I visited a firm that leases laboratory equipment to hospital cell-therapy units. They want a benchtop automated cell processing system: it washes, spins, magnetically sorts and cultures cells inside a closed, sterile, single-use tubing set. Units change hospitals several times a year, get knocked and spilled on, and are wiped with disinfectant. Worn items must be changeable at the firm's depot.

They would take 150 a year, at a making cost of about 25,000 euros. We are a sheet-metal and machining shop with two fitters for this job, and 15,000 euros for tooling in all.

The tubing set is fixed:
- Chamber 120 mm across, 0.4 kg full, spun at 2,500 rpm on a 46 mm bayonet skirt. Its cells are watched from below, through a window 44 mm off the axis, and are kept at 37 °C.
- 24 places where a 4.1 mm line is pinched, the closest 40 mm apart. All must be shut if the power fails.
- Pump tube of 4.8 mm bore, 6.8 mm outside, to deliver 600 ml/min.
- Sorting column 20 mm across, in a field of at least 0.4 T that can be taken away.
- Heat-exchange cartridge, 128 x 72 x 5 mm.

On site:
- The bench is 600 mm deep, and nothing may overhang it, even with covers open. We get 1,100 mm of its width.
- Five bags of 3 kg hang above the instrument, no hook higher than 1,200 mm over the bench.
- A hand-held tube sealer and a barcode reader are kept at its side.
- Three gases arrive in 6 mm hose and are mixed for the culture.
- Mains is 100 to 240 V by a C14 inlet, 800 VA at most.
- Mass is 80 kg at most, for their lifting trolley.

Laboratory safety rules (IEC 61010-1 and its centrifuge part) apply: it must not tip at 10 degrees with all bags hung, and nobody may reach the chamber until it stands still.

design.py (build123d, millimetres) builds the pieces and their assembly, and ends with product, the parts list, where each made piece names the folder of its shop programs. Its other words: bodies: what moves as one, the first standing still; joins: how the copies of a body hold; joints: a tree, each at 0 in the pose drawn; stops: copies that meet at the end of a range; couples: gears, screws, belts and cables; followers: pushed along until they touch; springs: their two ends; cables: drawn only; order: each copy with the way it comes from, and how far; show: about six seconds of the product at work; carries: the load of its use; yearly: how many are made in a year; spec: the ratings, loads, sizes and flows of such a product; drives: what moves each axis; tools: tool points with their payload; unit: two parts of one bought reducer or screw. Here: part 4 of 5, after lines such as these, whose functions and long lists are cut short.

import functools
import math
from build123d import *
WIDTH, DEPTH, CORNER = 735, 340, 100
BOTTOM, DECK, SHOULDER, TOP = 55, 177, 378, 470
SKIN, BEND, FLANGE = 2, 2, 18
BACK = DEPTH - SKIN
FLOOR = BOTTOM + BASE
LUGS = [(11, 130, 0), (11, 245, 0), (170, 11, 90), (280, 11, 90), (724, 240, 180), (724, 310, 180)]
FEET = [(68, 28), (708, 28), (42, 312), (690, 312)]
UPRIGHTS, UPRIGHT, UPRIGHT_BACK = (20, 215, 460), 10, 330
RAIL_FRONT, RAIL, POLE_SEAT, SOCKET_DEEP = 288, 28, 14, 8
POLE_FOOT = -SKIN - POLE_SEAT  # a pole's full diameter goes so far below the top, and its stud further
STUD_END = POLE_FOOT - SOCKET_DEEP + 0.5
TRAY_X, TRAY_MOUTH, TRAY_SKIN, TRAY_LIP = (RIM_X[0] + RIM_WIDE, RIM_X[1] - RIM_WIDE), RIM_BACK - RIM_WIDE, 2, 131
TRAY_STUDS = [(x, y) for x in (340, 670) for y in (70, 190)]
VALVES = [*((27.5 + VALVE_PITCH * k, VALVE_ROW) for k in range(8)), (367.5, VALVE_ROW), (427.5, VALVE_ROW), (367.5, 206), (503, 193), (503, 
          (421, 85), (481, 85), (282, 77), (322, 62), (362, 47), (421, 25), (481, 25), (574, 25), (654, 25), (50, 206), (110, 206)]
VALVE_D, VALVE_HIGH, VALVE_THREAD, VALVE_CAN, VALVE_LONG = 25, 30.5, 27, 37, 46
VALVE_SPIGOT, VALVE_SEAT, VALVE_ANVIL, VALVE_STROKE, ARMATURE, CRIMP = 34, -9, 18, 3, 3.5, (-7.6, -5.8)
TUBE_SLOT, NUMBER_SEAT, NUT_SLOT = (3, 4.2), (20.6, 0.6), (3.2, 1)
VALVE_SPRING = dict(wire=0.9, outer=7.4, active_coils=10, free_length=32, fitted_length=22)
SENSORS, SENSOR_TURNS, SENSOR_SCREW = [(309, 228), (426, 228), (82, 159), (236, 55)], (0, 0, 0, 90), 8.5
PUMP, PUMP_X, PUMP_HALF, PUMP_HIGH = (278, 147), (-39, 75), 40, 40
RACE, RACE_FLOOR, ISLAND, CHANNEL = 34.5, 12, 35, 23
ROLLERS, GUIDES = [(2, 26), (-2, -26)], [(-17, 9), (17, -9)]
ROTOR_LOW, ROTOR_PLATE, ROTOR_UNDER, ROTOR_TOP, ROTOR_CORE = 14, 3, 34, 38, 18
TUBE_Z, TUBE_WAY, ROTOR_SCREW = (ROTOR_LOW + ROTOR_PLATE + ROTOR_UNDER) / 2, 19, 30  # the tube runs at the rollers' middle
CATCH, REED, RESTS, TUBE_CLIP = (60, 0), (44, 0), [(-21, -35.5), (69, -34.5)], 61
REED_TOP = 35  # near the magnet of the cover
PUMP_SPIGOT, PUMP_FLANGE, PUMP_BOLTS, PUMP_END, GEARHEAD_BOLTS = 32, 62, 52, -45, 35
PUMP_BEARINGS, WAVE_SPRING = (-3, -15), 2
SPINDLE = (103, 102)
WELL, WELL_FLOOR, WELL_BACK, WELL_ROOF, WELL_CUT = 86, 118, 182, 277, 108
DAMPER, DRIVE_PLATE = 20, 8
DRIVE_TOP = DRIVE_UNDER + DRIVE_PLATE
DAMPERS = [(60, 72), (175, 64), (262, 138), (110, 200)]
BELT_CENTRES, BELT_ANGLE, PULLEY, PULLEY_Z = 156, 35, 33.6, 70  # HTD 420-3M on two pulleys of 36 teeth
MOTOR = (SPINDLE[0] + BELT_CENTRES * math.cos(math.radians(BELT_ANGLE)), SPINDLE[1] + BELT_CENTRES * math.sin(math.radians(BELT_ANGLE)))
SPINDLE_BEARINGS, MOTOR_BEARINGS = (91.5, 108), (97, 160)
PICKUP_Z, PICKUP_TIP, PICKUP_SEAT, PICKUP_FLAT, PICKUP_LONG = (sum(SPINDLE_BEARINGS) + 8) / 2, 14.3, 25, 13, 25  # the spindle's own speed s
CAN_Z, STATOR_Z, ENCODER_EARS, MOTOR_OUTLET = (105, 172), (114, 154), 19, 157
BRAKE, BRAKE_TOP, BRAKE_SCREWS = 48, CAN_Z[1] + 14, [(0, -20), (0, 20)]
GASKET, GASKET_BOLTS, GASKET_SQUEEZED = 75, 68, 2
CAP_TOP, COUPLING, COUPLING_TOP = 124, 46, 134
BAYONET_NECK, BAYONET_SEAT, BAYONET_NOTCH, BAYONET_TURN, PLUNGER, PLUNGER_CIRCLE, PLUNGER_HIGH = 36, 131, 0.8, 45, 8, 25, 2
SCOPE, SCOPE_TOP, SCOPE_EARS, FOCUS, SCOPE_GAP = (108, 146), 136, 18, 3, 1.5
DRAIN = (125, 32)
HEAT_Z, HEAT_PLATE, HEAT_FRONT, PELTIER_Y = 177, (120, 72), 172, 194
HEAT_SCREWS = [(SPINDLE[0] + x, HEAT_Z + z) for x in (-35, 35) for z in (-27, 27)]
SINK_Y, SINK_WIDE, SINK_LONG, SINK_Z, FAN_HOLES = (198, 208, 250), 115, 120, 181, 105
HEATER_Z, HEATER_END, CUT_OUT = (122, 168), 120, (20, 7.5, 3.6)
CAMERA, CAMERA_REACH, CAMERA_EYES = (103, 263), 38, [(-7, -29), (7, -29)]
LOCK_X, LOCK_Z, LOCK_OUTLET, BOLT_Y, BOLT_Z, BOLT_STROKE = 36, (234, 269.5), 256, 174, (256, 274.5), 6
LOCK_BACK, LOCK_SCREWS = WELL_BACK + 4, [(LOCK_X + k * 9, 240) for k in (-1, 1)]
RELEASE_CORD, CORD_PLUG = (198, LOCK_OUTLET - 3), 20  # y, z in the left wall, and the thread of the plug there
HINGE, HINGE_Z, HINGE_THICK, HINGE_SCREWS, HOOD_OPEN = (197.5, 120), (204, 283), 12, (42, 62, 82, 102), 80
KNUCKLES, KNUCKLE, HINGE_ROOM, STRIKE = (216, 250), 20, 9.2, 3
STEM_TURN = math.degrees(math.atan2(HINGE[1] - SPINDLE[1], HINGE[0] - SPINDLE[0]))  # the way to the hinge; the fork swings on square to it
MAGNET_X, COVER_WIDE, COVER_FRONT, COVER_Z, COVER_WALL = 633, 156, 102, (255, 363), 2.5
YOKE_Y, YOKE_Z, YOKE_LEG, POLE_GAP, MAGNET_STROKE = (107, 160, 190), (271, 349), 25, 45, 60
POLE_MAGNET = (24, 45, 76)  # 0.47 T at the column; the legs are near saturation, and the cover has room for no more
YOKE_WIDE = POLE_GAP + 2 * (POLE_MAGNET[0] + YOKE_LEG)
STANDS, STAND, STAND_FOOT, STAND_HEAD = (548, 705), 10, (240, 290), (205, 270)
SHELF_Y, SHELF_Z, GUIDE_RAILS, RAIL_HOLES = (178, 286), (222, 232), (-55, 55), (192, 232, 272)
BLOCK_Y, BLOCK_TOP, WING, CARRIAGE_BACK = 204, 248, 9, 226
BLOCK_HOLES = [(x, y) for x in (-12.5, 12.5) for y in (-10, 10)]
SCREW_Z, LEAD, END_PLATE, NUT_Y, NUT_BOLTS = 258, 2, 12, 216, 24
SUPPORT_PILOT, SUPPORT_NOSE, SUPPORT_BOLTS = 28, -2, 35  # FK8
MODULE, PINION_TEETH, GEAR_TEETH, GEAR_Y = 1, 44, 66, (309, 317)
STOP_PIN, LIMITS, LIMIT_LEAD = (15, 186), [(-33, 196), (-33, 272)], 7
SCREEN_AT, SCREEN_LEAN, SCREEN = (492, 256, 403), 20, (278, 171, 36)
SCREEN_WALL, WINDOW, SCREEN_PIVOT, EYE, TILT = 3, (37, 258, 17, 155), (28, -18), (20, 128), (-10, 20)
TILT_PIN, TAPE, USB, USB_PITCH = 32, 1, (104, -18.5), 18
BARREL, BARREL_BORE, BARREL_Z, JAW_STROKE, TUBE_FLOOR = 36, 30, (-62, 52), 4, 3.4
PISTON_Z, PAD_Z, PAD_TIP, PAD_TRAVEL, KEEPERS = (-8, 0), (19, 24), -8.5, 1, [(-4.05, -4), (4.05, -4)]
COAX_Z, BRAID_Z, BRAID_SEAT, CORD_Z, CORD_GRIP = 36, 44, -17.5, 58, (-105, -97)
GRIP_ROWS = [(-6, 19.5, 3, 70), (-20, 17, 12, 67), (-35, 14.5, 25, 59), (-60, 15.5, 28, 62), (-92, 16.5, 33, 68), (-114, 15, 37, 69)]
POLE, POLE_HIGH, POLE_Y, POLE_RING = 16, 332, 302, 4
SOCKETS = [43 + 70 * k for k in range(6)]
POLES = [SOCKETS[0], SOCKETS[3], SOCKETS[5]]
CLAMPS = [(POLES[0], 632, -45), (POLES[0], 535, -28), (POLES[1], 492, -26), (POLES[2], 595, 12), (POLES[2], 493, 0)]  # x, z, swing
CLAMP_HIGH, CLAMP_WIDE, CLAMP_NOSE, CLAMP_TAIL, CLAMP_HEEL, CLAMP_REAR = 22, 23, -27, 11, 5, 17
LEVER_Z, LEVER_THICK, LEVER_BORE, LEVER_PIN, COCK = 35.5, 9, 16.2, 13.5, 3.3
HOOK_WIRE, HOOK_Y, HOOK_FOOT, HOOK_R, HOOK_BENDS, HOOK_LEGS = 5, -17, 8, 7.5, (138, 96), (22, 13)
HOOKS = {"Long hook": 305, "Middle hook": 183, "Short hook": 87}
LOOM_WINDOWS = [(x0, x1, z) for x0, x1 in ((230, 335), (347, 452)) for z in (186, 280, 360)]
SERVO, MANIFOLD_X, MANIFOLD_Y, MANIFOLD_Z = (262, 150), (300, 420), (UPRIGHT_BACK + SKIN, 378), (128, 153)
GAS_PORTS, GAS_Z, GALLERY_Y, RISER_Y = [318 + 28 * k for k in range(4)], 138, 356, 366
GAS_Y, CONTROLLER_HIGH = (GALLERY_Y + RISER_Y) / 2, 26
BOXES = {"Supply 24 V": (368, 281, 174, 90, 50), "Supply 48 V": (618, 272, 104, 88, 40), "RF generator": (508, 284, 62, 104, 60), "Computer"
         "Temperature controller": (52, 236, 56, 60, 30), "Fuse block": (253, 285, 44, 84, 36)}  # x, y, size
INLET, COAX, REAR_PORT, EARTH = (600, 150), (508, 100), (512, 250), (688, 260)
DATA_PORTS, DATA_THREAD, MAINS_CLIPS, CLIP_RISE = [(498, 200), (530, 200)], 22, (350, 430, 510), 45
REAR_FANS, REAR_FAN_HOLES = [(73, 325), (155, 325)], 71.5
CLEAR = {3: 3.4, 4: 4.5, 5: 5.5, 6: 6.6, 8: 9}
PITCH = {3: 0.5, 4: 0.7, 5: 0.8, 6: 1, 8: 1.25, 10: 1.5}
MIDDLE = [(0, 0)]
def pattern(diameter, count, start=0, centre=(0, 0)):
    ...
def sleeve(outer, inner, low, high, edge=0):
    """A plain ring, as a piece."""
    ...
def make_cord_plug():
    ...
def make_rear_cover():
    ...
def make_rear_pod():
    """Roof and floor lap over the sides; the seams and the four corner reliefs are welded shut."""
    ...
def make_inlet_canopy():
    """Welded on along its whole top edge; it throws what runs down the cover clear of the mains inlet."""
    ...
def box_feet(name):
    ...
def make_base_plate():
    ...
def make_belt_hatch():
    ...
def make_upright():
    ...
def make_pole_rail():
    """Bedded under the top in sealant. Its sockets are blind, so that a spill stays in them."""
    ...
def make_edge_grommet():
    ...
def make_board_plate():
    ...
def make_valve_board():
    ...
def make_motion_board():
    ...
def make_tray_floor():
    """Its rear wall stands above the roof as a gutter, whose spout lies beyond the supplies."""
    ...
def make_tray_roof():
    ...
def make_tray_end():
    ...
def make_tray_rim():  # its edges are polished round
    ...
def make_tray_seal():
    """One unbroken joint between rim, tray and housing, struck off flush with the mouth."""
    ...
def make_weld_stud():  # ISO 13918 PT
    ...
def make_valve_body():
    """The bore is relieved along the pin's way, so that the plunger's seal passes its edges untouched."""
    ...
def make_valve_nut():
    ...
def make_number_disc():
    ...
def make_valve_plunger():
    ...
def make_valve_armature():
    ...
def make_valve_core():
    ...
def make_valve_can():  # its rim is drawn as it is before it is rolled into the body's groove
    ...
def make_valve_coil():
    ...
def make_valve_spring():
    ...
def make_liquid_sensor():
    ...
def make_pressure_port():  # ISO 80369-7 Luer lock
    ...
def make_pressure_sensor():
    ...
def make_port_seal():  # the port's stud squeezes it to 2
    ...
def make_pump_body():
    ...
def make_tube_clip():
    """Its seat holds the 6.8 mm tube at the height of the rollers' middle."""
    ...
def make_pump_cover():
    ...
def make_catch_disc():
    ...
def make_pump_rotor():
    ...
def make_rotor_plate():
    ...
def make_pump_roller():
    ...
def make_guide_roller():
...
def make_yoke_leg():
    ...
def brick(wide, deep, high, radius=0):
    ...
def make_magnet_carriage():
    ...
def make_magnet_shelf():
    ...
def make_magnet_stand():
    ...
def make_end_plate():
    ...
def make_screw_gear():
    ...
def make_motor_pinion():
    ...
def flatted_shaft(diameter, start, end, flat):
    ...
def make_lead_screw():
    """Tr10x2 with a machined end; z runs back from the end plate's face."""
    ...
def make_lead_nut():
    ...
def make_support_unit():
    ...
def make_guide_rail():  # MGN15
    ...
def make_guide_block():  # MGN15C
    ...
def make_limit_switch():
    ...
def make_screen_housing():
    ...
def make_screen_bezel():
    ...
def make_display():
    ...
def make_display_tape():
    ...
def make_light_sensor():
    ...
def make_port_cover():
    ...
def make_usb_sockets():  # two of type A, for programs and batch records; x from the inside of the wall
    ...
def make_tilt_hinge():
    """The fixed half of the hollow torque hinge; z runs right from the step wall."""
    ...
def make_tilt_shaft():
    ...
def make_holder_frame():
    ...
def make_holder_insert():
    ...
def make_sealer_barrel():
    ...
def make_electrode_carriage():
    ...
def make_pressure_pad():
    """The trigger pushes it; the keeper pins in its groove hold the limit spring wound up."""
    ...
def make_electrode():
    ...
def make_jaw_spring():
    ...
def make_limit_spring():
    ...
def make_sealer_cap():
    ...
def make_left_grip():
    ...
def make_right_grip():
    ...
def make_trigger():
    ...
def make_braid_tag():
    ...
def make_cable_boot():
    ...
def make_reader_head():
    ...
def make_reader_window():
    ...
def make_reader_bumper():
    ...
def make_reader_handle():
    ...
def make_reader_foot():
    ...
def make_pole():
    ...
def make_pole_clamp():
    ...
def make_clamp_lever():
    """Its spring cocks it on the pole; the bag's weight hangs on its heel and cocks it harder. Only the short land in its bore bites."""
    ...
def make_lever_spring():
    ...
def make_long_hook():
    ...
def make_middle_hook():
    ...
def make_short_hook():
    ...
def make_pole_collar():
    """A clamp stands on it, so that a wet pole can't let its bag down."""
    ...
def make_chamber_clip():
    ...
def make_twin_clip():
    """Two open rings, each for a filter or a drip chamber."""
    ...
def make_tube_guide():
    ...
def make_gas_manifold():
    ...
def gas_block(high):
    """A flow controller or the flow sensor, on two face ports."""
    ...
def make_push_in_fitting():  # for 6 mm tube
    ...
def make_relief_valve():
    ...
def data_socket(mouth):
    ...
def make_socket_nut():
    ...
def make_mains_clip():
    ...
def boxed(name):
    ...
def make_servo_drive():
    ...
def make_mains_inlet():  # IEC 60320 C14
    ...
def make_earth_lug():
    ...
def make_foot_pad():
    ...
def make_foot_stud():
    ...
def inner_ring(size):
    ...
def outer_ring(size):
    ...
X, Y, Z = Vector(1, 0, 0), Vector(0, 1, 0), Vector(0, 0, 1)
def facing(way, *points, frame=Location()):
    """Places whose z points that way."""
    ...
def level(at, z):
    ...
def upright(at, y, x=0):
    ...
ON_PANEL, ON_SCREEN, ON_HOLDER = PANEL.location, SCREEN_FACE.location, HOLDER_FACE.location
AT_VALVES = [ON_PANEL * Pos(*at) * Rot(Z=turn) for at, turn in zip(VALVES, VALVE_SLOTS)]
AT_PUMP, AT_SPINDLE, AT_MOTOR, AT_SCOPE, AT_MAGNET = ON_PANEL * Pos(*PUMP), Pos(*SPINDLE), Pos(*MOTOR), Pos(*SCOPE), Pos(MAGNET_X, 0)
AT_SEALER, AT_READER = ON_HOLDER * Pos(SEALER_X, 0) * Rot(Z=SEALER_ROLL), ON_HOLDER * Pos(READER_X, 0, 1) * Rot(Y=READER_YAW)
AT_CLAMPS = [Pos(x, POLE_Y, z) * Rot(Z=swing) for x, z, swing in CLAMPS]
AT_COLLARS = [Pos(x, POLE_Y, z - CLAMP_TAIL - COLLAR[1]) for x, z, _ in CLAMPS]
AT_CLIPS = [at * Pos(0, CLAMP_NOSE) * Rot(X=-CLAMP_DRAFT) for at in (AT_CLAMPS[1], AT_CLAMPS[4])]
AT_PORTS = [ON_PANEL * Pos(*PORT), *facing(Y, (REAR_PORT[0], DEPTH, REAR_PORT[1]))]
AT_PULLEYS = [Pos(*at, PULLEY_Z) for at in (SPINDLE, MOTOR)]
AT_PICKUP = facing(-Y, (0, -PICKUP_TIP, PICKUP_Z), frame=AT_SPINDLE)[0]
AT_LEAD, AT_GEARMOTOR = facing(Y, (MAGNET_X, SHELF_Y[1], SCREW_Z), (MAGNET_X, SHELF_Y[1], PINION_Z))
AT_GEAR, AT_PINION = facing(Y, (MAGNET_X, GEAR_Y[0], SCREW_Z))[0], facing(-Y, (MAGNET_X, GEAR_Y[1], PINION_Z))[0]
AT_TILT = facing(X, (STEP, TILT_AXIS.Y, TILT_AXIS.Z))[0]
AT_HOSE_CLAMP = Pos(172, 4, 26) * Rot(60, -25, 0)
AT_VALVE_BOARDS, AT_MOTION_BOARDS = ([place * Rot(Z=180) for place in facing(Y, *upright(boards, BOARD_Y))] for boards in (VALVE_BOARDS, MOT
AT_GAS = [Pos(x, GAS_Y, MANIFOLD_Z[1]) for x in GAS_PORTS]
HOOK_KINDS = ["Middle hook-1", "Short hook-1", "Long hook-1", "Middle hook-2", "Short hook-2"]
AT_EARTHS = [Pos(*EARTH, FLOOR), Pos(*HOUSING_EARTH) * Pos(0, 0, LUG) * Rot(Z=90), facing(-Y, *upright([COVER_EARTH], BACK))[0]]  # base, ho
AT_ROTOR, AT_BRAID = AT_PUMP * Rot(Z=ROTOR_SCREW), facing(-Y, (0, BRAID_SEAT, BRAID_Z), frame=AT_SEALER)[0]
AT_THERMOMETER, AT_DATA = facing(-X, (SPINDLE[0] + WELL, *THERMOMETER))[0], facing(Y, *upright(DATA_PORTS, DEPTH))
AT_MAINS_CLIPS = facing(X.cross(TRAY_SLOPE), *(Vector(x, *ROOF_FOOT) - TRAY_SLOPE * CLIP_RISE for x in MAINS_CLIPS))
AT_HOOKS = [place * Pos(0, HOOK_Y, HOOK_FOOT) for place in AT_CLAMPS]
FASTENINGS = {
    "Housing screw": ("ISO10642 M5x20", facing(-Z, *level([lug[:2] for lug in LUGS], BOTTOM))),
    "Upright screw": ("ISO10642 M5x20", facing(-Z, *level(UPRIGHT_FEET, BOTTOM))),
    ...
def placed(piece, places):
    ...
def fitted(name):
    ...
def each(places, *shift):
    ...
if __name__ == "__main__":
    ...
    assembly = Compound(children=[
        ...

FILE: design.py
        facing(-X, (0, *RELEASE_CORD))[0] * make_cord_plug(),  # Cord plug-1
        Location() * make_rear_cover(),  # Rear cover-1
        Location() * make_rear_pod(),  # Rear pod-1
        Pos(INLET[0], DEPTH, INLET[1]) * make_inlet_canopy(),  # Inlet canopy-1
        Location() * make_base_plate(),  # Base plate-1
        Location() * make_belt_hatch(),  # Belt hatch-1
        *placed(make_upright(), [Pos(x, 0) for x in UPRIGHTS]),  # Upright
        Location() * make_pole_rail(),  # Pole rail-1
        *placed(make_foot_pad(), [Pos(*at) for at in FEET]),  # Foot pad
        *placed(make_foot_stud(), [Pos(*at) for at in FEET]),  # Foot stud
        Location() * make_tray_floor(),  # Tray floor-1
        Location() * make_tray_roof(),  # Tray roof-1
        *placed(make_tray_end(), [Pos(TRAY_X[0] - TRAY_SKIN, 0), Pos(TRAY_X[1], 0)]),  # Tray end
        *placed(make_weld_stud(), facing(-Z, *level(TRAY_STUDS, FLOOR))),  # Tray stud
        Location() * make_tray_rim(),  # Tray rim-1
        Location() * make_tray_seal(),  # Tray seal-1

        *placed(make_valve_body(), AT_VALVES),  # Valve body
        *placed(make_valve_nut(), AT_VALVES),  # Valve nut
        *placed(make_number_disc(), each(AT_VALVES, 0, 0, VALVE_HIGH - NUMBER_SEAT[1])),  # Number disc
        *placed(make_valve_plunger(), AT_VALVES),  # Valve plunger
        *placed(make_valve_armature(), each(AT_VALVES, 0, 0, VALVE_SEAT - ARMATURE)),  # Valve armature
        *placed(make_valve_spring(), each(AT_VALVES, 0, 0, VALVE_SEAT - ARMATURE - VALVE_SPRING["fitted_length"])),  # Valve spring
        *placed(make_valve_core(), AT_VALVES),  # Valve core
        *placed(make_valve_coil(), AT_VALVES),  # Valve coil
        *placed(make_valve_can(), AT_VALVES),  # Valve can
        *placed(make_liquid_sensor(), [ON_PANEL * Pos(*at) * Rot(Z=turn) for at, turn in zip(SENSORS, SENSOR_TURNS)]),  # Liquid sensor
        *placed(make_pressure_port(), AT_PORTS),  # Pressure port
        *placed(make_pressure_sensor(), AT_PORTS),  # Pressure sensor
        *placed(make_port_seal(), AT_PORTS),  # Port seal

        AT_PUMP * make_pump_body(),  # Pump body-1
        AT_PUMP * make_pump_cover(),  # Pump cover-1
        AT_PUMP * Pos(*CATCH, PUMP_HIGH - 2) * make_catch_disc(),  # Catch disc-1
        AT_PUMP * Pos(*REED) * sleeve(6, 0, -8, REED_TOP, 0.5),  # Cover switch-1
        *placed(make_tube_clip(), [AT_PUMP * Pos(TUBE_CLIP, k * CHANNEL, TUBE_WAY) for k in (-1, 1)]),  # Tube clip
        AT_PUMP * make_pump_rotor(),  # Pump rotor-1
        AT_PUMP * Pos(0, 0, ROTOR_LOW) * make_rotor_plate(),  # Rotor plate-1
        *placed(make_pump_roller(), [AT_PUMP * Pos(*at, ROTOR_LOW + ROTOR_PLATE + 0.2) for at in ROLLERS]),  # Pump roller
        *placed(make_guide_roller(), [AT_PUMP * Pos(*at, ROTOR_LOW + ROTOR_PLATE + 0.2) for at in GUIDES]),  # Guide roller
        AT_ROTOR * make_pump_shaft(),  # Pump shaft-1
        AT_PUMP * make_pump_housing(),  # Pump housing-1
        AT_PUMP * sleeve(19, 10, 7, RACE_FLOOR),  # Pump seal-1
        AT_PUMP * sleeve(25.5, 21, PUMP_BEARINGS[1] - WAVE_SPRING, PUMP_BEARINGS[1]),  # Pump wave spring-1
        AT_PUMP * make_pump_adapter(),  # Pump adapter-1
        AT_PUMP * make_oldham_coupling(),  # Pump coupling-1
        AT_PUMP * Pos(0, 0, PUMP_END - 4) * gearmotor(42, 34, 90, 21, pattern(GEARHEAD_BOLTS, 4), 8),  # Pump motor-1
        AT_PUMP * Pos(0, 0, PUMP_END - 4) * flatted_shaft(8, -6, 15, 4),  # Pump motor shaft-1
        *placed(inner_ring("6000"), [*(AT_PUMP * Pos(0, 0, z) for z in PUMP_BEARINGS), *(Pos(*MOTOR, z) for z in MOTOR_BEARINGS)]),  # Bearing inner ring
        *placed(outer_ring("6000"), [*(AT_PUMP * Pos(0, 0, z) for z in PUMP_BEARINGS), *(Pos(*MOTOR, z) for z in MOTOR_BEARINGS)]),  # Bearing outer ring

        *placed(make_damper(), [Pos(*at, FLOOR) for at in DAMPERS]),  # Damper
        Location() * make_drive_plate(),  # Drive plate-1
        AT_SPINDLE * make_spindle_housing(),  # Spindle housing-1
        AT_SPINDLE * sleeve(27.5, 23, SPINDLE_BEARINGS[0] - WAVE_SPRING, SPINDLE_BEARINGS[0]),  # Spindle wave spring-1
        *placed(inner_ring("6001"), [Pos(*SPINDLE, z) for z in SPINDLE_BEARINGS]),  # Spindle inner ring
        *placed(outer_ring("6001"), [Pos(*SPINDLE, z) for z in SPINDLE_BEARINGS]),  # Spindle outer ring
        AT_SPINDLE * make_bearing_spacer(),  # Bearing spacer-1
        AT_SPINDLE * make_speed_ring(),  # Speed ring-1
        AT_SPINDLE * make_outer_spacer(),  # Outer spacer-1
        AT_PICKUP * sleeve(6, 0, 0, PICKUP_LONG, 0.4),  # Spindle sensor-1
        AT_SPINDLE * make_spindle(),  # Spindle-1
        AT_SPINDLE * make_seal_cap(),  # Seal cap-1
        AT_SPINDLE * sleeve(24, 15, CAP_TOP - 5, CAP_TOP),  # Spindle seal-1
        AT_SPINDLE * make_chamber_coupling(),  # Chamber coupling-1
        *placed(make_ball_plunger(), [Pos(*at, COUPLING_TOP) for at in pattern(PLUNGER_CIRCLE, 3, 180, SPINDLE)]),  # Ball plunger
        Pos(*SPINDLE, WELL_FLOOR) * make_spindle_gasket(),  # Spindle gasket-1
        Pos(*SPINDLE, WELL_FLOOR + GASKET_SQUEEZED) * make_gasket_ring(),  # Gasket ring-1
        *placed(make_pulley(), AT_PULLEYS),  # Pulley
        AT_PULLEYS[0] * Rot(Z=BELT_ANGLE) * make_belt(),  # Belt-1

        AT_MOTOR * make_motor_flange(),  # Motor flange-1
        AT_MOTOR * sleeve(25.5, 21, MOTOR_BEARINGS[0] - WAVE_SPRING, MOTOR_BEARINGS[0]),  # Motor wave spring-1
        AT_MOTOR * make_motor_can(),  # Motor can-1
        AT_MOTOR * make_motor_shaft(),  # Motor shaft-1
        AT_MOTOR * make_stator(),  # Spindle stator-1
        AT_MOTOR * sleeve(34, 14.05, *STATOR_Z),  # Spindle rotor-1
        AT_MOTOR * make_brake(),  # Spindle brake-1
        AT_MOTOR * sleeve(16, 6.03, CAN_Z[1] + 1, BRAKE_TOP - 1),  # Brake hub-1
        AT_MOTOR * make_encoder(),  # Encoder-1
        AT_MOTOR * sleeve(16, 6.03, BRAKE_TOP + 1, BRAKE_TOP + 11),  # Encoder hub-1
        AT_SPINDLE * make_chamber_drum(),  # Chamber drum-1
        AT_SPINDLE * make_chamber_lid(),  # Chamber lid-1
        AT_SPINDLE * Rot(Z=STEM_TURN) * make_chamber_stem(),  # Chamber stem-1

        AT_SCOPE * make_microscope(),  # Microscope-1
        AT_SCOPE * make_objective(),  # Objective-1
        AT_SCOPE * make_microscope_cap(),  # Microscope cap-1
        AT_SCOPE * sleeve(15, 0, SCOPE_TOP - 1, SCOPE_TOP),  # Microscope window-1
        Pos(CAMERA[0], WELL_BACK, CAMERA[1]) * make_layer_camera(),  # Layer camera-1
        AT_THERMOMETER * make_thermometer(),  # Infrared thermometer-1
        Location() * make_heat_plate(),  # Heat plate-1
        facing(-Y, (SPINDLE[0], WELL_BACK, HEAT_Z))[0] * make_heat_gasket(),  # Heat gasket-1
        facing(-Y, (SPINDLE[0], WELL_BACK + SKIN + 12, HEAT_Z))[0] * make_insulation(),  # Insulation-1
        *placed(brick(40, 40, 4), facing(Y, *((SPINDLE[0] + k * 22.5, PELTIER_Y, HEAT_Z) for k in (-1, 1)))),  # Peltier module
        facing(Y, (SPINDLE[0], PELTIER_Y, HEAT_Z))[0] * sleeve(3, 0, -12, 0),  # Thermistor-1
        Pos(SPINDLE[0], PELTIER_Y - 5, HEAT_Z + 20) * brick(*CUT_OUT, 1),  # Thermal cut-out-1
        Location() * make_well_heater(),  # Well heater-1
        *placed(sleeve(7.8, CLEAR[4], WELL_BACK + SKIN, SINK_Y[0]), facing(Y, *upright(HEAT_SCREWS, 0))),  # Sink spacer
        Pos(SPINDLE[0], 0) * make_heat_sink(),  # Heat sink-1
        facing(Y, (SPINDLE[0], SINK_Y[2], SINK_Z))[0] * fan(120, FAN_HOLES, CLEAR[4]),  # Sink fan-1
        Pos(SPINDLE[0], WELL_BACK) * make_cartridge_guide(),  # Cartridge guide-1
        Pos(*DRAIN, WELL_FLOOR - SKIN) * make_drain_fitting(),  # Drain fitting-1
        AT_HOSE_CLAMP * make_hose_clamp(),  # Hose clamp-1

        Location() * make_hood_wall(),  # Hood wall-1
        Location() * make_hood_bead(),  # Hood bead-1
        Location() * make_hood_lid(),  # Hood lid-1
        Location() * make_hood_seal(),  # Hood seal-1
        ON_PANEL * make_hood_brow(),  # Hood brow-1
        Location() * make_green_cap(),  # Green cap-1
        Location() * make_stem_fork(),  # Stem fork-1
        Location() * make_hood_strike(),  # Hood strike-1
        Location() * make_hood_lock(),  # Hood lock-1
        Pos(LOCK_X, BOLT_Y) * make_hood_bolt(),  # Hood bolt-1
        Pos(HINGE[0], 0) * make_hinge_bracket(),  # Hinge bracket-1
        *placed(make_hinge_knuckle(), [Pos(*HINGE, z) for z in KNUCKLES]),  # Hinge knuckle
        Pos(*HINGE, HINGE_Z[1]) * make_hinge_pin(),  # Hinge pin-1

        AT_MAGNET * make_magnet_cover(),  # Magnet cover-1
        AT_MAGNET * ON_PANEL * make_magnet_gasket(),  # Magnet gasket-1
        AT_MAGNET * make_column_holder(),  # Column holder-1
        AT_MAGNET * make_yoke_back(),  # Yoke back-1
        *placed(make_yoke_leg(), [Pos(MAGNET_X + k * (YOKE_WIDE - YOKE_LEG) / 2, 0) for k in (-1, 1)]),  # Yoke leg
        *placed(brick(*POLE_MAGNET), [Pos(MAGNET_X + k * (POLE_GAP + POLE_MAGNET[0]) / 2, YOKE_Y[0] + POLE_MAGNET[1] / 2, YOKE_Z[0] + 1) for k in (-1, 1)]),  # Pole magnet
        AT_MAGNET * make_magnet_carriage(),  # Magnet carriage-1
        AT_MAGNET * make_magnet_shelf(),  # Magnet shelf-1
        *placed(make_magnet_stand(), [Pos(x, 0) for x in STANDS]),  # Magnet stand
        AT_MAGNET * make_end_plate(),  # End plate-1
        *placed(make_guide_rail(), [Pos(MAGNET_X + x, 0, SHELF_Z[1]) for x in GUIDE_RAILS]),  # Guide rail
        *placed(make_guide_block(), [Pos(MAGNET_X + x, BLOCK_Y, SHELF_Z[1]) for x in GUIDE_RAILS]),  # Guide block
        *placed(make_limit_switch(), [AT_MAGNET * Pos(*at, SHELF_Z[1]) for at in LIMITS]),  # Limit switch
        AT_LEAD * make_lead_screw(),  # Lead screw-1
        facing(Y, (MAGNET_X, NUT_Y, SCREW_Z))[0] * make_lead_nut(),  # Lead nut-1
        AT_LEAD * make_support_unit(),  # Support unit-1
        AT_LEAD * sleeve(14, 8, SUPPORT_NOSE, GEAR_Y[0] - SHELF_Y[1]),  # Support inner ring-1
        AT_GEAR * make_screw_gear(),  # Screw gear-1
        AT_PINION * make_motor_pinion(),  # Motor pinion-1
        AT_GEARMOTOR * gearmotor(32, 28, 82, 16, pattern(26, 4, 45), 6),  # Magnet motor-1
        AT_GEARMOTOR * flatted_shaft(6, -6, 27, 12),  # Magnet motor shaft-1

        ON_SCREEN * make_screen_housing(),  # Screen housing-1
        ON_SCREEN * make_screen_bezel(),  # Screen bezel-1
        ON_SCREEN * Pos(0, 0, -SCREEN_WALL - TAPE) * make_display_tape(),  # Display tape-1
        ON_SCREEN * make_display(),  # Display-1
        ON_SCREEN * Pos(*EYE) * make_light_sensor(),  # Light sensor-1
        ON_SCREEN * Pos(SCREEN[0] - 1.5, 0) * make_port_cover(),  # Port cover-1
        ON_SCREEN * Pos(SCREEN[0] - SCREEN_WALL, *USB) * make_usb_sockets(),  # USB sockets-1
        AT_TILT * make_tilt_hinge(),  # Tilt hinge-1
        AT_TILT * make_tilt_shaft(),  # Tilt shaft-1

        ON_HOLDER * make_holder_frame(),  # Holder frame-1
        ON_HOLDER * make_holder_insert(),  # Holder insert-1
        AT_SEALER * make_sealer_barrel(),  # Sealer barrel-1
        AT_SEALER * make_electrode_carriage(),  # Electrode carriage-1
        AT_SEALER * make_electrode(),  # Electrode-1
        AT_SEALER * Pos(0, 0, BARREL_Z[0] + 22) * make_jaw_spring(),  # Jaw spring-1
        AT_SEALER * make_pressure_pad(),  # Pressure pad-1
        AT_SEALER * Pos(0, 0, PISTON_Z[1]) * make_limit_spring(),  # Limit spring-1
        AT_SEALER * sleeve(8, 4, PAD_Z[1] - 2, PAD_Z[1]),  # Trip magnet-1
        AT_SEALER * make_sealer_cap(),  # Sealer cap-1
        AT_SEALER * sleeve(22, 10, BARREL_Z[1] - 19, BARREL_Z[1] - 5, 1),  # Resonant coil-1
        AT_SEALER * make_left_grip(),  # Left grip-1
        AT_SEALER * make_right_grip(),  # Right grip-1
        AT_SEALER * make_trigger(),  # Trigger-1
        facing(Y, (0, GRIP_ROWS[-1][0], CORD_Z), frame=AT_SEALER)[0] * make_cable_boot(),  # Cable boot-1
        AT_BRAID * make_braid_tag(),  # Braid tag-1
        AT_READER * make_reader_head(),  # Reader head-1
        AT_READER * make_reader_window(),  # Reader window-1
        AT_READER * make_reader_bumper(),  # Reader bumper-1
        AT_READER * make_reader_handle(),  # Reader handle-1
        AT_READER * make_reader_foot(),  # Reader foot-1

        *placed(make_pole(), [Pos(x, POLE_Y, TOP) for x in POLES]),  # Pole
        *placed(make_pole_collar(), AT_COLLARS),  # Pole collar
        *placed(make_pole_clamp(), AT_CLAMPS),  # Pole clamp
        *placed(make_clamp_lever(), [place * Rot(X=-COCK) for place in each(AT_CLAMPS, 0, 0, LEVER_Z)]),  # Clamp lever
        *placed(make_lever_spring(), each(AT_CLAMPS, 0, HOOK_Y, CLAMP_HIGH)),  # Lever spring
        AT_HOOKS[2] * make_long_hook(),  # Long hook-1
        *placed(make_middle_hook(), [AT_HOOKS[0], AT_HOOKS[3]]),  # Middle hook
        *placed(make_short_hook(), [AT_HOOKS[1], AT_HOOKS[4]]),  # Short hook
        AT_CLIPS[0] * make_chamber_clip(),  # Chamber clip-1
        AT_CLIPS[1] * make_twin_clip(),  # Twin clip-1
        Pos(POLES[0], POLE_Y, TOP) * Rot(Z=-15) * make_tube_guide(),  # Tube guide-1

        Location() * make_board_plate(),  # Board plate-1
        *placed(make_edge_grommet(), [Pos(x, UPRIGHT_BACK, z) for x, _, z in LOOM_WINDOWS]),  # Edge grommet
        *placed(make_valve_board(), AT_VALVE_BOARDS),  # Valve board
        *placed(make_motion_board(), AT_MOTION_BOARDS),  # Motion board
        facing(Y, (SERVO[0], UPRIGHT_BACK + SKIN, SERVO[1]))[0] * make_servo_drive(),  # Servo drive-1
        Location() * make_gas_manifold(),  # Gas manifold-1
        *placed(gas_block(CONTROLLER_HIGH), AT_GAS[:3]),  # Gas valve
        AT_GAS[3] * gas_block(24),  # Flow sensor-1
        *placed(make_push_in_fitting(), facing(Y, *((x, MANIFOLD_Y[1], GAS_Z) for x in GAS_PORTS[:3]))),  # Check fitting
        facing(Y, (GAS_PORTS[3], MANIFOLD_Y[1], GAS_Z))[0] * make_push_in_fitting(),  # Gas fitting-1
        facing(X, (MANIFOLD_X[1], GALLERY_Y, GAS_Z))[0] * make_relief_valve(),  # Relief valve-1
        Pos(*BOXES["Supply 24 V"][:2], FLOOR) * boxed("Supply 24 V"),  # Supply 24 V-1
        Pos(*BOXES["Supply 48 V"][:2], FLOOR) * boxed("Supply 48 V"),  # Supply 48 V-1
        Pos(*BOXES["RF generator"][:2], FLOOR) * boxed("RF generator"),  # RF generator-1
        Pos(*BOXES["Computer"][:2], FLOOR) * boxed("Computer"),  # Computer-1
        Pos(*BOXES["Temperature controller"][:2], FLOOR) * boxed("Temperature controller"),  # Temperature controller-1
        Pos(*BOXES["Fuse block"][:2], FLOOR) * boxed("Fuse block"),  # Fuse block-1
        facing(Y, (INLET[0], DEPTH, INLET[1]))[0] * make_mains_inlet(),  # Mains inlet-1
        *placed(make_mains_clip(), AT_MAINS_CLIPS),  # Mains clip
        AT_DATA[0] * data_socket((12.5, 5.1)),  # Reader socket-1
        AT_DATA[1] * data_socket((11.9, 8.4)),  # Network socket-1
        *placed(make_socket_nut(), each(AT_DATA, 0, 0, -SKIN - 4)),  # Socket nut
        *placed(sleeve(10, 5.3, 0, 0.8), AT_EARTHS),  # Earth lock washer
        *placed(make_earth_lug(), each(AT_EARTHS, 0, 0, 0.8)),  # Earth lug
        *placed(fan(80, REAR_FAN_HOLES, CLEAR[4]), facing(-Y, *upright(REAR_FANS, BACK))),  # Rear fan

        *fitted("Housing screw"),  # Housing screw
        *fitted("Upright screw"),  # Upright screw
        *fitted("Rail washer"),  # Rail washer
        *fitted("Rail screw"),  # Rail screw
        *fitted("Supply screw"),  # Supply screw
        *fitted("Earth screw"),  # Earth screw
        *fitted("Earth stud"),  # Earth stud
        *fitted("Earth nut"),  # Earth nut
        *fitted("Hatch screw"),  # Hatch screw
        *fitted("Cover nut"),  # Cover nut
        *fitted("Foot nut"),  # Foot nut
        *fitted("Tray washer"),  # Tray washer
        *fitted("Tray nut"),  # Tray nut
        *fitted("Cover screw"),  # Cover screw
        *fitted("Fan screw"),  # Fan screw
        *fitted("Fan nut"),  # Fan nut
        *fitted("Inlet nut"),  # Inlet nut
        *fitted("Inlet screw"),  # Inlet screw
        *fitted("Plate screw"),  # Plate screw
        *fitted("Standoff"),  # Standoff
        *fitted("Board screw"),  # Board screw
        *fitted("Servo nut"),  # Servo nut
        *fitted("Servo screw"),  # Servo screw
        *fitted("Manifold screw"),  # Manifold screw
        *fitted("Gallery plug"),  # Gallery plug
        *fitted("Gas block screw"),  # Gas block screw
        *fitted("Valve pin"),  # Valve pin
        *fitted("Plunger seal"),  # Plunger seal
        *fitted("Sensor screw"),  # Sensor screw
        *fitted("Pump screw"),  # Pump screw
        *fitted("Gearhead screw"),  # Gearhead screw
        *fitted("Roller pin"),  # Roller pin
        *fitted("Rotor set screw"),  # Rotor set screw
        *fitted("Cover pin"),  # Cover pin
        *fitted("Rest pin"),  # Rest pin
        *fitted("Catch magnet"),  # Catch magnet
        *fitted("Damper screw"),  # Damper screw
        *fitted("Spindle housing screw"),  # Spindle housing screw
        *fitted("Seal cap screw"),  # Seal cap screw
        *fitted("Spindle nut"),  # Spindle nut
        *fitted("Spindle sensor nut"),  # Spindle sensor nut
        *fitted("Coupling screw, thread lock"),  # Coupling screw, thread lock
        *fitted("Motor washer"),  # Motor washer
        *fitted("Motor screw"),  # Motor screw
        *fitted("Brake screw"),  # Brake screw
        *fitted("Encoder screw"),  # Encoder screw
        *fitted("Pulley set screw"),  # Pulley set screw
        *fitted("Microscope screw"),  # Microscope screw
        *fitted("Microscope cap nut"),  # Microscope cap nut
        *fitted("Microscope cap screw"),  # Microscope cap screw
        *fitted("Gasket nut"),  # Gasket nut
        *fitted("Gasket screw"),  # Gasket screw
        *fitted("Thermometer nut"),  # Thermometer nut
        *fitted("Heat plate screw"),  # Heat plate screw
        *fitted("Sink fan screw"),  # Sink fan screw
        *fitted("Guide screw"),  # Guide screw
        *fitted("Camera screw"),  # Camera screw
        *fitted("Lock screw"),  # Lock screw
        *fitted("Hinge insert"),  # Hinge insert
        *fitted("Hinge screw"),  # Hinge screw
        *fitted("Fork insert"),  # Fork insert
        *fitted("Fork screw"),  # Fork screw
        *fitted("Strike screw"),  # Strike screw
        *fitted("Magnet cover screw"),  # Magnet cover screw
        *fitted("Column screw"),  # Column screw
        *fitted("Leg bolt"),  # Leg bolt
        *fitted("Yoke bolt"),  # Yoke bolt
        *fitted("Block screw"),  # Block screw
        *fitted("Lead nut screw"),  # Lead nut screw
        *fitted("Guide rail screw"),  # Guide rail screw
        *fitted("Limit screw"),  # Limit screw
        *fitted("Stop pin"),  # Stop pin
        *fitted("Shelf screw"),  # Shelf screw
        *fitted("Stand screw"),  # Stand screw
        *fitted("End plate washer"),  # End plate washer
        *fitted("End plate screw"),  # End plate screw
        *fitted("Support screw"),  # Support screw
        *fitted("Magnet motor screw"),  # Magnet motor screw
        *fitted("Gear set screw"),  # Gear set screw
        *fitted("Tilt nut"),  # Tilt nut
        *fitted("Tilt pin"),  # Tilt pin
        *fitted("Screen screw"),  # Screen screw
        *fitted("Holder screw"),  # Holder screw
        *fitted("Grip screw"),  # Grip screw
        *fitted("Braid screw"),  # Braid screw
        *fitted("Trigger pin"),  # Trigger pin
        *fitted("Keeper pin"),  # Keeper pin
        *fitted("Lever pin"),  # Lever pin
        *fitted("Collar screw"),  # Collar screw
        *fitted("Clip screw"),  # Clip screw
        *fitted("Pole ring"),  # Pole ring
    ])


# ================================================================ the product
WHITE, GREEN, BLACK, BRONZE = "#f0f0ee paint", "#b4c410 paint", "black plastic", "#3b342d"
ALUMINIUM, STEEL, STAINLESS = "aluminium 6061-T6", "steel DC01", "stainless steel 304"
TURNED_STAINLESS, ACETAL, NYLON, EPDM = "stainless steel 303", "acetal (POM)", "PA12", "rubber EPDM"
MADE = [
    (STEEL, WHITE, "Panel", "Skirt", "Well wall"),
    (STAINLESS, WHITE, "Well floor"),
    (STEEL, WHITE, "Rear cover", "Rear pod", "Inlet canopy"),
    ("mild steel S235", WHITE, "Step wall", "Housing lug", "Cord boss"),
    (STEEL, "zinc steel", "Board plate", "Belt hatch"),
    (ALUMINIUM, "aluminium", "Base plate", "Upright", "Pole rail", "Outer spacer", "Seal cap", "Motor flange", "Motor can", "Pump housing", "Pump adapter",
     "Magnet carriage", "Magnet shelf", "Magnet stand", "End plate", "Gas manifold", "Heat plate", "Pump rotor", "Rotor plate", "Pressure pad"),
    (ALUMINIUM, "#1c1c1c", "Trigger", "Clamp lever"),
    (ALUMINIUM, "#a3a3a1", "Valve body", "Valve nut"),
    (ALUMINIUM, "#4a4744", "Chamber coupling"),
    (ALUMINIUM, GREEN, "Pump body", "Screen housing"),
    (ALUMINIUM, "#a89c90", "Sealer barrel"),
    ("aluminium 6063-T6", "aluminium", "Heat sink"),
    (STAINLESS, BRONZE, "Tray floor", "Tray roof", "Tray end"),
    (STAINLESS, "#80776d", "Tray rim"),
    (STAINLESS, "stainless steel", *HOOKS, "Hood strike", "Gasket ring"),
    ("stainless spring steel 301", "stainless steel", "Valve spring", "Lever spring", "Jaw spring", "Limit spring"),
    (TURNED_STAINLESS, "stainless steel", "Valve plunger", "Pump shaft", "Spindle", "Spindle housing", "Bearing spacer", "Motor shaft", "Pole", "Pole collar"),
    ("stainless steel 430", "stainless steel", "Catch disc"),
    ("free-cutting steel 11SMnPb30", "blackened steel", "Motor pinion"),
    ("mild steel S235", "zinc steel", "Yoke back", "Yoke leg", "Drive plate"),
    ("brass C360", "brass", "Electrode", "Screw gear"),
    (ACETAL, "white plastic", "Pump roller", "Guide roller", "Electrode carriage"),
    ("PC", "clear", "Pump cover", "Hood lid", "Hood wall", "Hood bead", "Hood brow", "Hinge bracket", "Hinge knuckle"),
    ("PET", "#9fb4c8 plastic", "Number disc"),
    ("ABS", "#b4c410 plastic", "Green cap"),
    ("ABS", GREEN, "Holder insert"),
    ("ABS", WHITE, "Holder frame"),
    (NYLON, GREEN, "Screen bezel", "Magnet cover"),
    (NYLON, WHITE, "Left grip", "Right grip", "Microscope cap"),
    (NYLON, "#a89c90 paint", "Sealer cap"),
    (NYLON, "dark grey plastic", "Stem fork"),
    (NYLON, BLACK, "Column holder", "Cartridge guide", "Chamber clip", "Twin clip", "Tube guide"),
    (EPDM, "black rubber", "Tube clip", "Spindle gasket", "Port cover"),
    ("foam", "light grey rubber", "Hood seal"),
    ("foam", "dark grey rubber", "Heat gasket", "Magnet gasket", "Insulation", "Display tape"),
    ("FR4", "green", "Valve board", "Motion board"),
    ("PA6-GF30", BLACK, "Pole clamp"),
]


def thread(d, start, end, male=False, pitch=None):
    return {"male": male, "d": d, "pitch": pitch or PITCH[d], "from": list(start), "to": list(end)}


def threads(d, at, start, end):
    return [thread(d, (*p, start), (*p, end)) for p in at]


def bought(name, material, finish, grams, cut=None):
    return {"bought": name, "material": material, "finish": finish, "grams": grams, **({"threads": cut} if cut else {})}


def box_threads(name):
    return threads(4, [(u - BOXES[name][0], v - BOXES[name][1]) for u, v in box_feet(name)], 0, 7)


FRAMELESS = "frameless brushless motor 48 V 150 W 0.55 N m, 60 x 40"
SOLENOID = "flat-armature solenoid 37 mm 24 V 9.6 ohm, 60 W pull-in, 5 W hold, with thermal fuse"
ENCODER = "kit encoder 1024 lines with index, 5 V"
PUMP_MOTOR = "DC motor 24 V 35 W with 42 mm planetary head 10:1 1.2 N m, 500-line encoder and suppression"
MAGNET_MOTOR = "DC motor 24 V 25 W with 32 mm planetary head 14:1 0.3 N m, encoder and suppression"
LEAD_SCREW, SUPPORT, RAILS = "lead screw Tr10x2 with flanged bronze nut", "fixed bearing unit FK8 with lock collar", "profile rail MGN15 with block"
MICROSCOPE = "microscope camera 400x USB, working distance 9 mm, with 24 V focus motor and encoder"
HOOD_LOCK = "solenoid guard lock 1000 N, spring to lock, 24 V 4 W to release, with door and bolt contacts and release cord"
SPINDLE_BRAKE = "spring-applied brake 0.6 N m 24 V 7 W"
CHAMBER = "single-use centrifuge and culture chamber, sterile"
TORQUE_HINGE, READER, FOOT = "hollow torque hinge 3.5 N m", "hand-held barcode reader USB 5 V", "levelling foot M10"
PIECES = {
    **{name: {"folder": name.lower().replace(" ", "_"), "material": material, "finish": finish} for material, finish, *names in MADE for name in names},
    **{name: {"bought": kind} for name, (kind, _) in FASTENINGS.items()},
    "Bearing inner ring": {"bought": "BEARING 6000"}, "Bearing outer ring": {"bought": "BEARING 6000"},
    "Spindle inner ring": {"bought": "BEARING 6001"}, "Spindle outer ring": {"bought": "BEARING 6001"},
    "Foot pad": bought(FOOT, "PA6", BLACK, 12),
    "Foot stud": bought(FOOT, "steel", "stainless steel", 38, [thread(10, (0, 0, 29), (0, 0, FLOOR - 1), True)]),
    "Tray stud": bought("weld stud ISO 13918 PT M4x20 A2", "stainless steel 304", "stainless steel", 2, [thread(4, (0, 0, 1.5), (0, 0, 20), True)]),
    "Tray seal": bought("sanitary silicone sealant, neutral cure", "silicone", "dark grey rubber", 12),
    "Valve can": bought(SOLENOID, "steel", "zinc steel", 120), "Valve core": bought(SOLENOID, "steel", "zinc steel", 36),
    "Valve coil": bought(SOLENOID, "copper", "copper", 72), "Valve armature": bought(SOLENOID, "steel", "zinc steel", 22),
    "Liquid sensor": bought("optical liquid sensor 5 V for 4.1 mm tube", "ABS", BLACK, 12, threads(3, [(-SENSOR_SCREW, 0), (SENSOR_SCREW, 0)], 0, 6)),
    "Pressure port": bought("Luer lock bulkhead port M6", "stainless steel", "stainless steel", 6, [thread(6, (0, 0, 0), (0, 0, -10), True)]),
    "Pressure sensor": bought("pressure sensor 5 V, -1 to 2 bar", "stainless steel", "stainless steel", 20, threads(6, MIDDLE, -SKIN, -12)),
    "Port seal": bought("flat sealing washer 5.6x2.4x2.5 FKM", "rubber FKM", "black rubber", 0.1),
    "Cover switch": bought("reed switch 6 mm", "PA6", BLACK, 3),
    "Pump seal": bought("lip seal 10x19x5 FKM", "rubber FKM", "black rubber", 2),
    "Spindle seal": bought("lip seal 15x24x5 FKM", "rubber FKM", "black rubber", 3),
    "Pump coupling": bought("Oldham coupling 20x28, bores 8 and 10, clamp hubs, 3.2 N m rated, 6.4 N m peak", "aluminium", "aluminium", 17),
    "Pump motor": bought(PUMP_MOTOR, "steel", "dark grey paint", 560, threads(3, pattern(GEARHEAD_BOLTS, 4), 0, -8)),
    "Pump motor shaft": bought(PUMP_MOTOR, "steel", "steel", 9),
    "Damper": bought("rubber bobbin mount 20x20 M6", "rubber NR", "black rubber", 18, [thread(6, (0, 0, 0), (0, 0, -10), True), *threads(6, MIDDLE, DAMPER, DAMPER - 9)]),
    "Spindle wave spring": bought("bearing preload wave spring 28 mm, 60 N, free 3.5", "spring steel", "steel", 1),
    **{name: bought("bearing preload wave spring 26 mm, 50 N, free 3.5", "spring steel", "steel", 1) for name in ("Motor wave spring", "Pump wave spring")},
    "Pulley": bought("toothed pulley HTD 3M 36 teeth", "aluminium", "aluminium", 34, [thread(4, (0, -5, 7.5), (0, -16.8, 7.5))]),
    "Belt": bought("toothed belt HTD 420-3M-9, 3 mm pitch", "rubber CR", "black rubber", 10),
    "Spindle stator": bought(FRAMELESS, "steel", "copper", 520), "Spindle rotor": bought(FRAMELESS, "steel", "steel", 225),
    "Spindle brake": bought(SPINDLE_BRAKE, "steel", "blackened steel", 150, threads(3, [(-ENCODER_EARS, 0), (ENCODER_EARS, 0)], BRAKE_TOP, BRAKE_TOP - 6)),
    "Brake hub": bought(SPINDLE_BRAKE, "steel", "steel", 15),
    "Encoder": bought(ENCODER, "PC", BLACK, 14), "Encoder hub": bought(ENCODER, "aluminium", "aluminium", 4),
    **{name: {**bought(CHAMBER, "PC", "clear", grams), "prop": True} for name, grams in (("Chamber drum", 105), ("Chamber lid", 65), ("Chamber stem", 5))},
    "Speed ring": bought("bonded neodymium ring magnet 22x16x6, four poles", "neodymium", "black paint", 6),
    "Spindle sensor": bought("Hall speed sensor M6x25, 5 V, latching at 3 mT", "stainless steel", "stainless steel", 4, [thread(6, (0, 0, PICKUP_LONG), (0, 0, 0), True)]),
    "Ball plunger": bought("press-in ball plunger 8x9, 15 to 24 N over 1.5 mm", "stainless steel", "stainless steel", 2),
    "Microscope": bought(MICROSCOPE, "aluminium", "black paint", 45, threads(3, SCOPE_SCREWS, DRIVE_TOP, DRIVE_TOP + 6)), "Objective": bought(MICROSCOPE, "aluminium", "black paint", 18),
    "Microscope window": bought("glass window 15x1", "glass", "clear", 0.5),
    "Layer camera": bought("layer camera USB with LED flash", "aluminium", "black paint", 30, [thread(3, (x, 0, 0), (x, -6, 0)) for x in (-12, 12)]),
    "Infrared thermometer": bought("miniature infrared thermometer M12, 5 V, 0 to 50 C", "stainless steel", "stainless steel", 12, [thread(12, (0, 0, 0), (0, 0, -18), True, 1)]),
    "Peltier module": bought("Peltier module 40x40 12 V 4 A", "ceramic", "white plastic", 24),
    "Thermistor": bought("thermistor probe 10k NTC", "stainless steel", "stainless steel", 0.4),
    "Thermal cut-out": bought("bimetal thermal cut-out 60 C 5 A", "PBT-GF30", "white plastic", 2),
    "Well heater": bought("self-adhesive heater mat 24 V 40 W with sensor, thermostat, thermal fuse and foam backing", "silicone", "#b5482a rubber", 60),
    "Temperature controller": bought("two-channel Peltier and heater controller 24 V 6 A with fuses", "aluminium", "dark grey paint", 120, box_threads("Temperature controller")),
    "Sink spacer": bought("insulating spacer 7.8x4.5x14", "PA6", "white plastic", 0.5),
    "Sink fan": bought("fan 120x25 24 V 4 W", "PBT-GF30", BLACK, 160), "Rear fan": bought("fan 80x25 24 V 2 W", "PBT-GF30", BLACK, 75),
    "Drain fitting": bought("weld-on hose nipple 5 mm, stainless 316L", "stainless steel 316", "stainless steel", 4),
    "Hose clamp": bought("pinch clamp for 7 mm hose", "PP", "white plastic", 4),
    "Hood lock": bought(HOOD_LOCK, "zinc", "light grey paint", 75, [thread(4, (x, WELL_BACK, z), (x, WELL_BACK - 8, z)) for x, z in LOCK_SCREWS]),
    "Hood bolt": bought(HOOD_LOCK, "stainless steel", "stainless steel", 4),
    "Cord plug": bought("screw plug M20x1.5 with hexagon socket, collar and seal", "stainless steel", "stainless steel", 25, [thread(CORD_PLUG, (0, 0, 0), (0, 0, -7), True, 1.5)]),
    "Hinge pin": bought("clevis pin ISO 2341 5x75", "stainless steel", "stainless steel", 12),
    "Pole magnet": bought("neodymium block magnet N52 76x45x24", "neodymium", "nickel", 616),
    "Guide rail": bought(RAILS, "steel", "steel", 114), "Guide block": bought(RAILS, "steel", "steel", 59, threads(3, BLOCK_HOLES, 16, 12)),
    "Limit switch": bought("inductive limit switch 5 V", "PBT-GF30", BLACK, 6),
    "Lead screw": bought(LEAD_SCREW, "stainless steel", "stainless steel", 62), "Lead nut": bought(LEAD_SCREW, "phosphor bronze", "bronze", 42),
    "Support unit": bought(SUPPORT, "steel", "blackened steel", 105), "Support inner ring": bought(SUPPORT, "steel", "steel", 18),
    "Magnet motor": bought(MAGNET_MOTOR, "steel", "dark grey paint", 330, threads(3, pattern(26, 4, 45), 0, -8)), "Magnet motor shaft": bought(MAGNET_MOTOR, "steel", "steel", 7),
    "Display": bought("touch display 10.1 inch 24 V 10 W with controller", "glass", "#8fb5ad plastic", 520),
    "USB sockets": bought("twin USB-A panel socket 5 V", "PBT-GF30", BLACK, 9),
    "Light sensor": bought("ambient light sensor", "PC", BLACK, 1),
    "Tilt hinge": bought(TORQUE_HINGE, "stainless steel", "chrome", 18, [thread(12, (0, 0, 0), (0, 0, -11), True, 1)]),
    "Tilt shaft": bought(TORQUE_HINGE, "stainless steel", "chrome", 20, [thread(12, (0, 0, 7), (0, 0, 21), True, 1)]),
    "Resonant coil": bought("resonant coil 40.68 MHz with Hall trigger sensor, fed and read through the coax", "copper", "copper", 15),
    "Braid tag": bought("solder tag M3 with teeth", "brass", "nickel", 0.12),
    "Trip magnet": bought("neodymium ring magnet 8x4x2", "neodymium", "nickel", 0.6),  # as it leaves the coil's sensor, the generator starts
    "Cable boot": bought("cable boot 9 mm", "TPE", "black rubber", 2), "Edge grommet": bought("edge grommet strip for 2 mm sheet", "TPE", "black rubber", 3),
    "Reader head": bought(READER, "ABS", "#dfe1e4 plastic", 85), "Reader bumper": bought(READER, "TPE", "#35587f rubber", 25),
    "Reader window": bought(READER, "PC", "#59657a plastic", 1),
    "Reader handle": bought(READER, "ABS", "#dfe1e4 plastic", 60), "Reader foot": bought(READER, "TPE", "#35587f rubber", 12),
    "Servo drive": bought("brushless servo drive 48 V 8 A with brake chopper, safe stop, a second speed input, and safe brake and standstill outputs", "aluminium", "dark grey paint", 110),
    "Gas valve": bought("miniature mass flow controller 24 V 2 W RS-485, 1 l/min, with face seals", "brass", "black paint", 75),
    "Flow sensor": bought("gas mass flow sensor 5 V with face seals", "PPS-GF40", BLACK, 18),
    "Gas fitting": bought("push-in fitting 6 mm M5", "brass", "nickel", 7, [thread(5, (0, 0, 0), (0, 0, -4), True)]),
    "Check fitting": bought("push-in fitting 6 mm M5 with check valve", "brass", "nickel", 8, [thread(5, (0, 0, 0), (0, 0, -4), True)]),
    "Relief valve": bought("relief valve M6, opens at 50 mbar, 5 l/min", "brass", "nickel", 20, [thread(6, (0, 0, 0), (0, 0, -6), True)]),
    "Fuse block": bought("ten-way fuse block 32 V 30 A with fuses of 3 to 10 A", "PA6-GF30 V0", BLACK, 130, box_threads("Fuse block")),
    "Mains clip": bought("self-adhesive cable clip 19x19", "PA6", "white plastic", 1),
    "Reader socket": bought("USB-A panel coupler M22", "PBT-GF30", BLACK, 12, [thread(DATA_THREAD, (0, 0, 0), (0, 0, -12), True, 1)]),
    "Network socket": bought("RJ45 panel coupler M22", "PBT-GF30", BLACK, 12, [thread(DATA_THREAD, (0, 0, 0), (0, 0, -12), True, 1)]),
    "Socket nut": bought("panel nut M22x1", "brass", "nickel", 5, [thread(DATA_THREAD, (0, 0, 0), (0, 0, 4), False, 1)]),
    "Supply 24 V": bought("enclosed medical power supply 100-240 V to 24 V 21 A 500 W", "aluminium", "aluminium", 1100, box_threads("Supply 24 V")),
    "Supply 48 V": bought("enclosed medical power supply 100-240 V to 48 V 5 A 240 W", "aluminium", "aluminium", 520, box_threads("Supply 48 V")),
    "RF generator": bought("shielded RF generator 40.68 MHz 24 V 100 W", "aluminium", "aluminium", 650, box_threads("RF generator")),
    "Computer": bought("embedded computer 24 V 20 W", "aluminium", "dark grey paint", 600, box_threads("Computer")),
    "Earth lug": bought("crimp ring terminal M5", "copper", "nickel", 1), "Earth lock washer": bought("serrated lock washer DIN 6798 M5", "spring steel", "zinc steel", 0.2),
    "Mains inlet": bought("IEC C14 inlet 250 V 10 A with two-pole switch, fuses and medical filter", "PA6-GF30 V0", BLACK, 110),
}
PIECES["Valve body"]["threads"] = [thread(VALVE_THREAD, (0, 0, 0), (0, 0, 4), True, 1)]
PIECES["Valve nut"]["threads"] = [thread(VALVE_THREAD, (0, 0, 0), (0, 0, 4), False, 1)]
PIECES["Cord boss"]["threads"] = [thread(CORD_PLUG, (0, 0, 0), (0, 0, 6), False, 1.5)]
PIECES["Pole"]["threads"] = [thread(8, (0, 0, POLE_FOOT - 1.5), (0, 0, STUD_END), True)]
PIECES["Pole rail"]["threads"] = threads(8, [(x, POLE_Y) for x in SOCKETS], TOP + POLE_FOOT, TOP + POLE_FOOT - SOCKET_DEEP)


def named(piece, count=None):
    return [f"{piece}-{k + 1}" for k in range(count or len(FASTENINGS[piece][1]))]


def one(*pieces):
    return [piece if piece[-1].isdigit() and "-" in piece else f"{piece}-1" for piece in pieces]

EVERY_VALVE, EVERY_CLAMP = range(1, len(VALVES) + 1), range(1, len(CLAMPS) + 1)
CLIPS = {2: ["Chamber clip-1", "Clip screw-1"], 5: ["Twin clip-1", "Clip screw-2"]}
ROLLER_COPIES = one("Pump roller", "Pump roller-2", "Guide roller", "Guide roller-2")
BODIES = {
    "frame": one("Base plate"),
    "spindle": one("Spindle", "Spindle inner ring", "Spindle inner ring-2", "Bearing spacer", "Speed ring", "Spindle nut", "Pulley", "Pulley set screw", "Chamber coupling",
                   "Coupling screw, thread lock", *named("Ball plunger", 3), "Chamber drum", "Chamber lid"),
    "spindle motor": one("Motor shaft", "Spindle rotor", "Bearing inner ring-3", "Bearing inner ring-4", "Pulley-2", "Pulley set screw-2", "Encoder hub", "Brake hub"),
    "pump": one("Pump shaft", "Pump rotor", "Rotor plate", "Rotor set screw", "Pump coupling", "Pump motor shaft", "Bearing inner ring", "Bearing inner ring-2", *named("Roller pin")),
    **{f"roller {k + 1}": [copy] for k, copy in enumerate(ROLLER_COPIES)},
    "pump cover": one("Pump cover", "Catch magnet"),
    "magnet": one("Magnet carriage", "Yoke back", *named("Yoke leg", 2), *named("Pole magnet", 2), *named("Guide block", 2), "Lead nut",
                  *named("Leg bolt"), *named("Yoke bolt"), *named("Block screw"), *named("Lead nut screw")),
    "magnet screw": one("Lead screw", "Support inner ring", "Screw gear", "Gear set screw"),
    "magnet motor": one("Magnet motor shaft", "Motor pinion", "Gear set screw-2"),
    "focus": one("Objective"),
    **{f"valve {k}": [f"Valve plunger-{k}", f"Valve armature-{k}", f"Valve pin-{k}", f"Plunger seal-{k}"] for k in EVERY_VALVE},
    "hood bolt": one("Hood bolt"),
    "hood": one("Hood wall", "Hood bead", "Hood lid", "Green cap", "Stem fork", "Hood strike", *named("Hinge knuckle", 2), *named("Fork insert"), *named("Fork screw"), *named("Strike screw")),
    "screen": one("Screen housing", "Screen bezel", "Display tape", "Display", "Light sensor", "Port cover", "USB sockets", "Tilt shaft", "Tilt pin", "Tilt nut-2", *named("Screen screw")),
    "sealer": one("Sealer barrel", "Sealer cap", "Resonant coil", "Left grip", "Right grip", "Trigger pin", "Cable boot", "Braid tag", "Braid screw", "Jaw spring", *named("Grip screw")),
    "trigger": one("Trigger"),
    "sealer jaw": one("Electrode carriage", "Electrode", "Limit spring", *named("Keeper pin")),
    "pressure pad": one("Pressure pad", "Trip magnet"),
    "reader": one("Reader head", "Reader window", "Reader bumper", "Reader handle", "Reader foot"),
    **{f"clamp {k}": [f"Pole clamp-{k}", f"Lever pin-{k}", f"Lever spring-{k}", HOOK_KINDS[k - 1], *CLIPS.get(k, [])] for k in EVERY_CLAMP},
    **{f"lever {k}": [f"Clamp lever-{k}"] for k in EVERY_CLAMP},
}


def joined(how, *pairs):
    return [[*one(a, b), how] for a, b in pairs]


def fixed_in(how, *pairs):
    """Every copy of a fastening, in one piece."""
    return joined(how, *((copy, piece) for name, piece in pairs for copy in named(name)))


JOINS = [
    *joined("weld", ("Panel", "Skirt"), ("Step wall", "Panel"), ("Well floor", "Well wall"), ("Drain fitting", "Well floor"), ("Well wall", "Panel"), ("Rear pod", "Rear cover"),  # TIG, ground flush outside
            *((lug, "Skirt") for lug in named("Housing lug", len(LUGS) + 1)), ("Tray roof", "Tray floor"), ("Tray end", "Tray floor"), ("Tray end-2", "Tray floor"),
            ("Tray end", "Tray roof"), ("Tray end-2", "Tray roof"), ("Inlet canopy", "Rear cover"), ("Cord boss", "Skirt")),
    *joined("weld", *((stud, "Tray floor") for stud in named("Tray stud", len(TRAY_STUDS)))),  # by capacitor discharge, which leaves the floor unpierced
    *fixed_in("press", ("Standoff", "Board plate"), ("Servo nut", "Board plate"), ("Cover nut", "Skirt"),  # self-clinching
              ("Inlet nut", "Rear cover"), ("Earth stud", "Rear cover"), ("Microscope cap nut", "Well floor"), ("Gasket nut", "Well floor")),
    *fixed_in("press", ("Fork insert", "Stem fork"), ("Hinge insert", "Hinge bracket")),  # knurled, and set in hot
    *fixed_in("press", ("Roller pin", "Pump rotor"), ("Roller pin", "Rotor plate"), ("Cover pin", "Pump body"), ("Rest pin", "Pump body"), ("Stop pin", "Magnet shelf"),
              ("Keeper pin", "Electrode carriage")),
    *joined("press", *((f"Valve pin-{k}", f"Valve plunger-{k}") for k in EVERY_VALVE), *((plunger, "Chamber coupling") for plunger in named("Ball plunger", 3)),
            ("Electrode", "Electrode carriage")),
    *joined("press", ("Bearing inner ring", "Pump shaft"), ("Bearing inner ring-2", "Pump shaft"), ("Bearing inner ring-3", "Motor shaft"), ("Bearing inner ring-4", "Motor shaft"),
            ("Spindle inner ring", "Spindle"), ("Spindle inner ring-2", "Spindle"), ("Bearing outer ring-4", "Motor can"),
            ("Pump seal", "Pump housing"), ("Spindle seal", "Seal cap")),  # k5 seats and the seals' oversize are drawn at the nominal size
    *joined("press", ("Support inner ring", "Lead screw")),  # drawn up against the shoulder by the unit's own lock collar
    *joined("crimp", *((f"Valve can-{k}", f"Valve body-{k}") for k in EVERY_VALVE)),  # the can's thin rim is rolled into the spigot's groove
    *joined("glue", *((f"Valve armature-{k}", f"Valve plunger-{k}") for k in EVERY_VALVE), ("Encoder hub", "Motor shaft"), ("Brake hub", "Motor shaft"),  # retaining compound
            ("Spindle stator", "Motor can"), ("Spindle rotor", "Motor shaft"), ("Speed ring", "Bearing spacer"), ("Tilt pin", "Screen housing")),
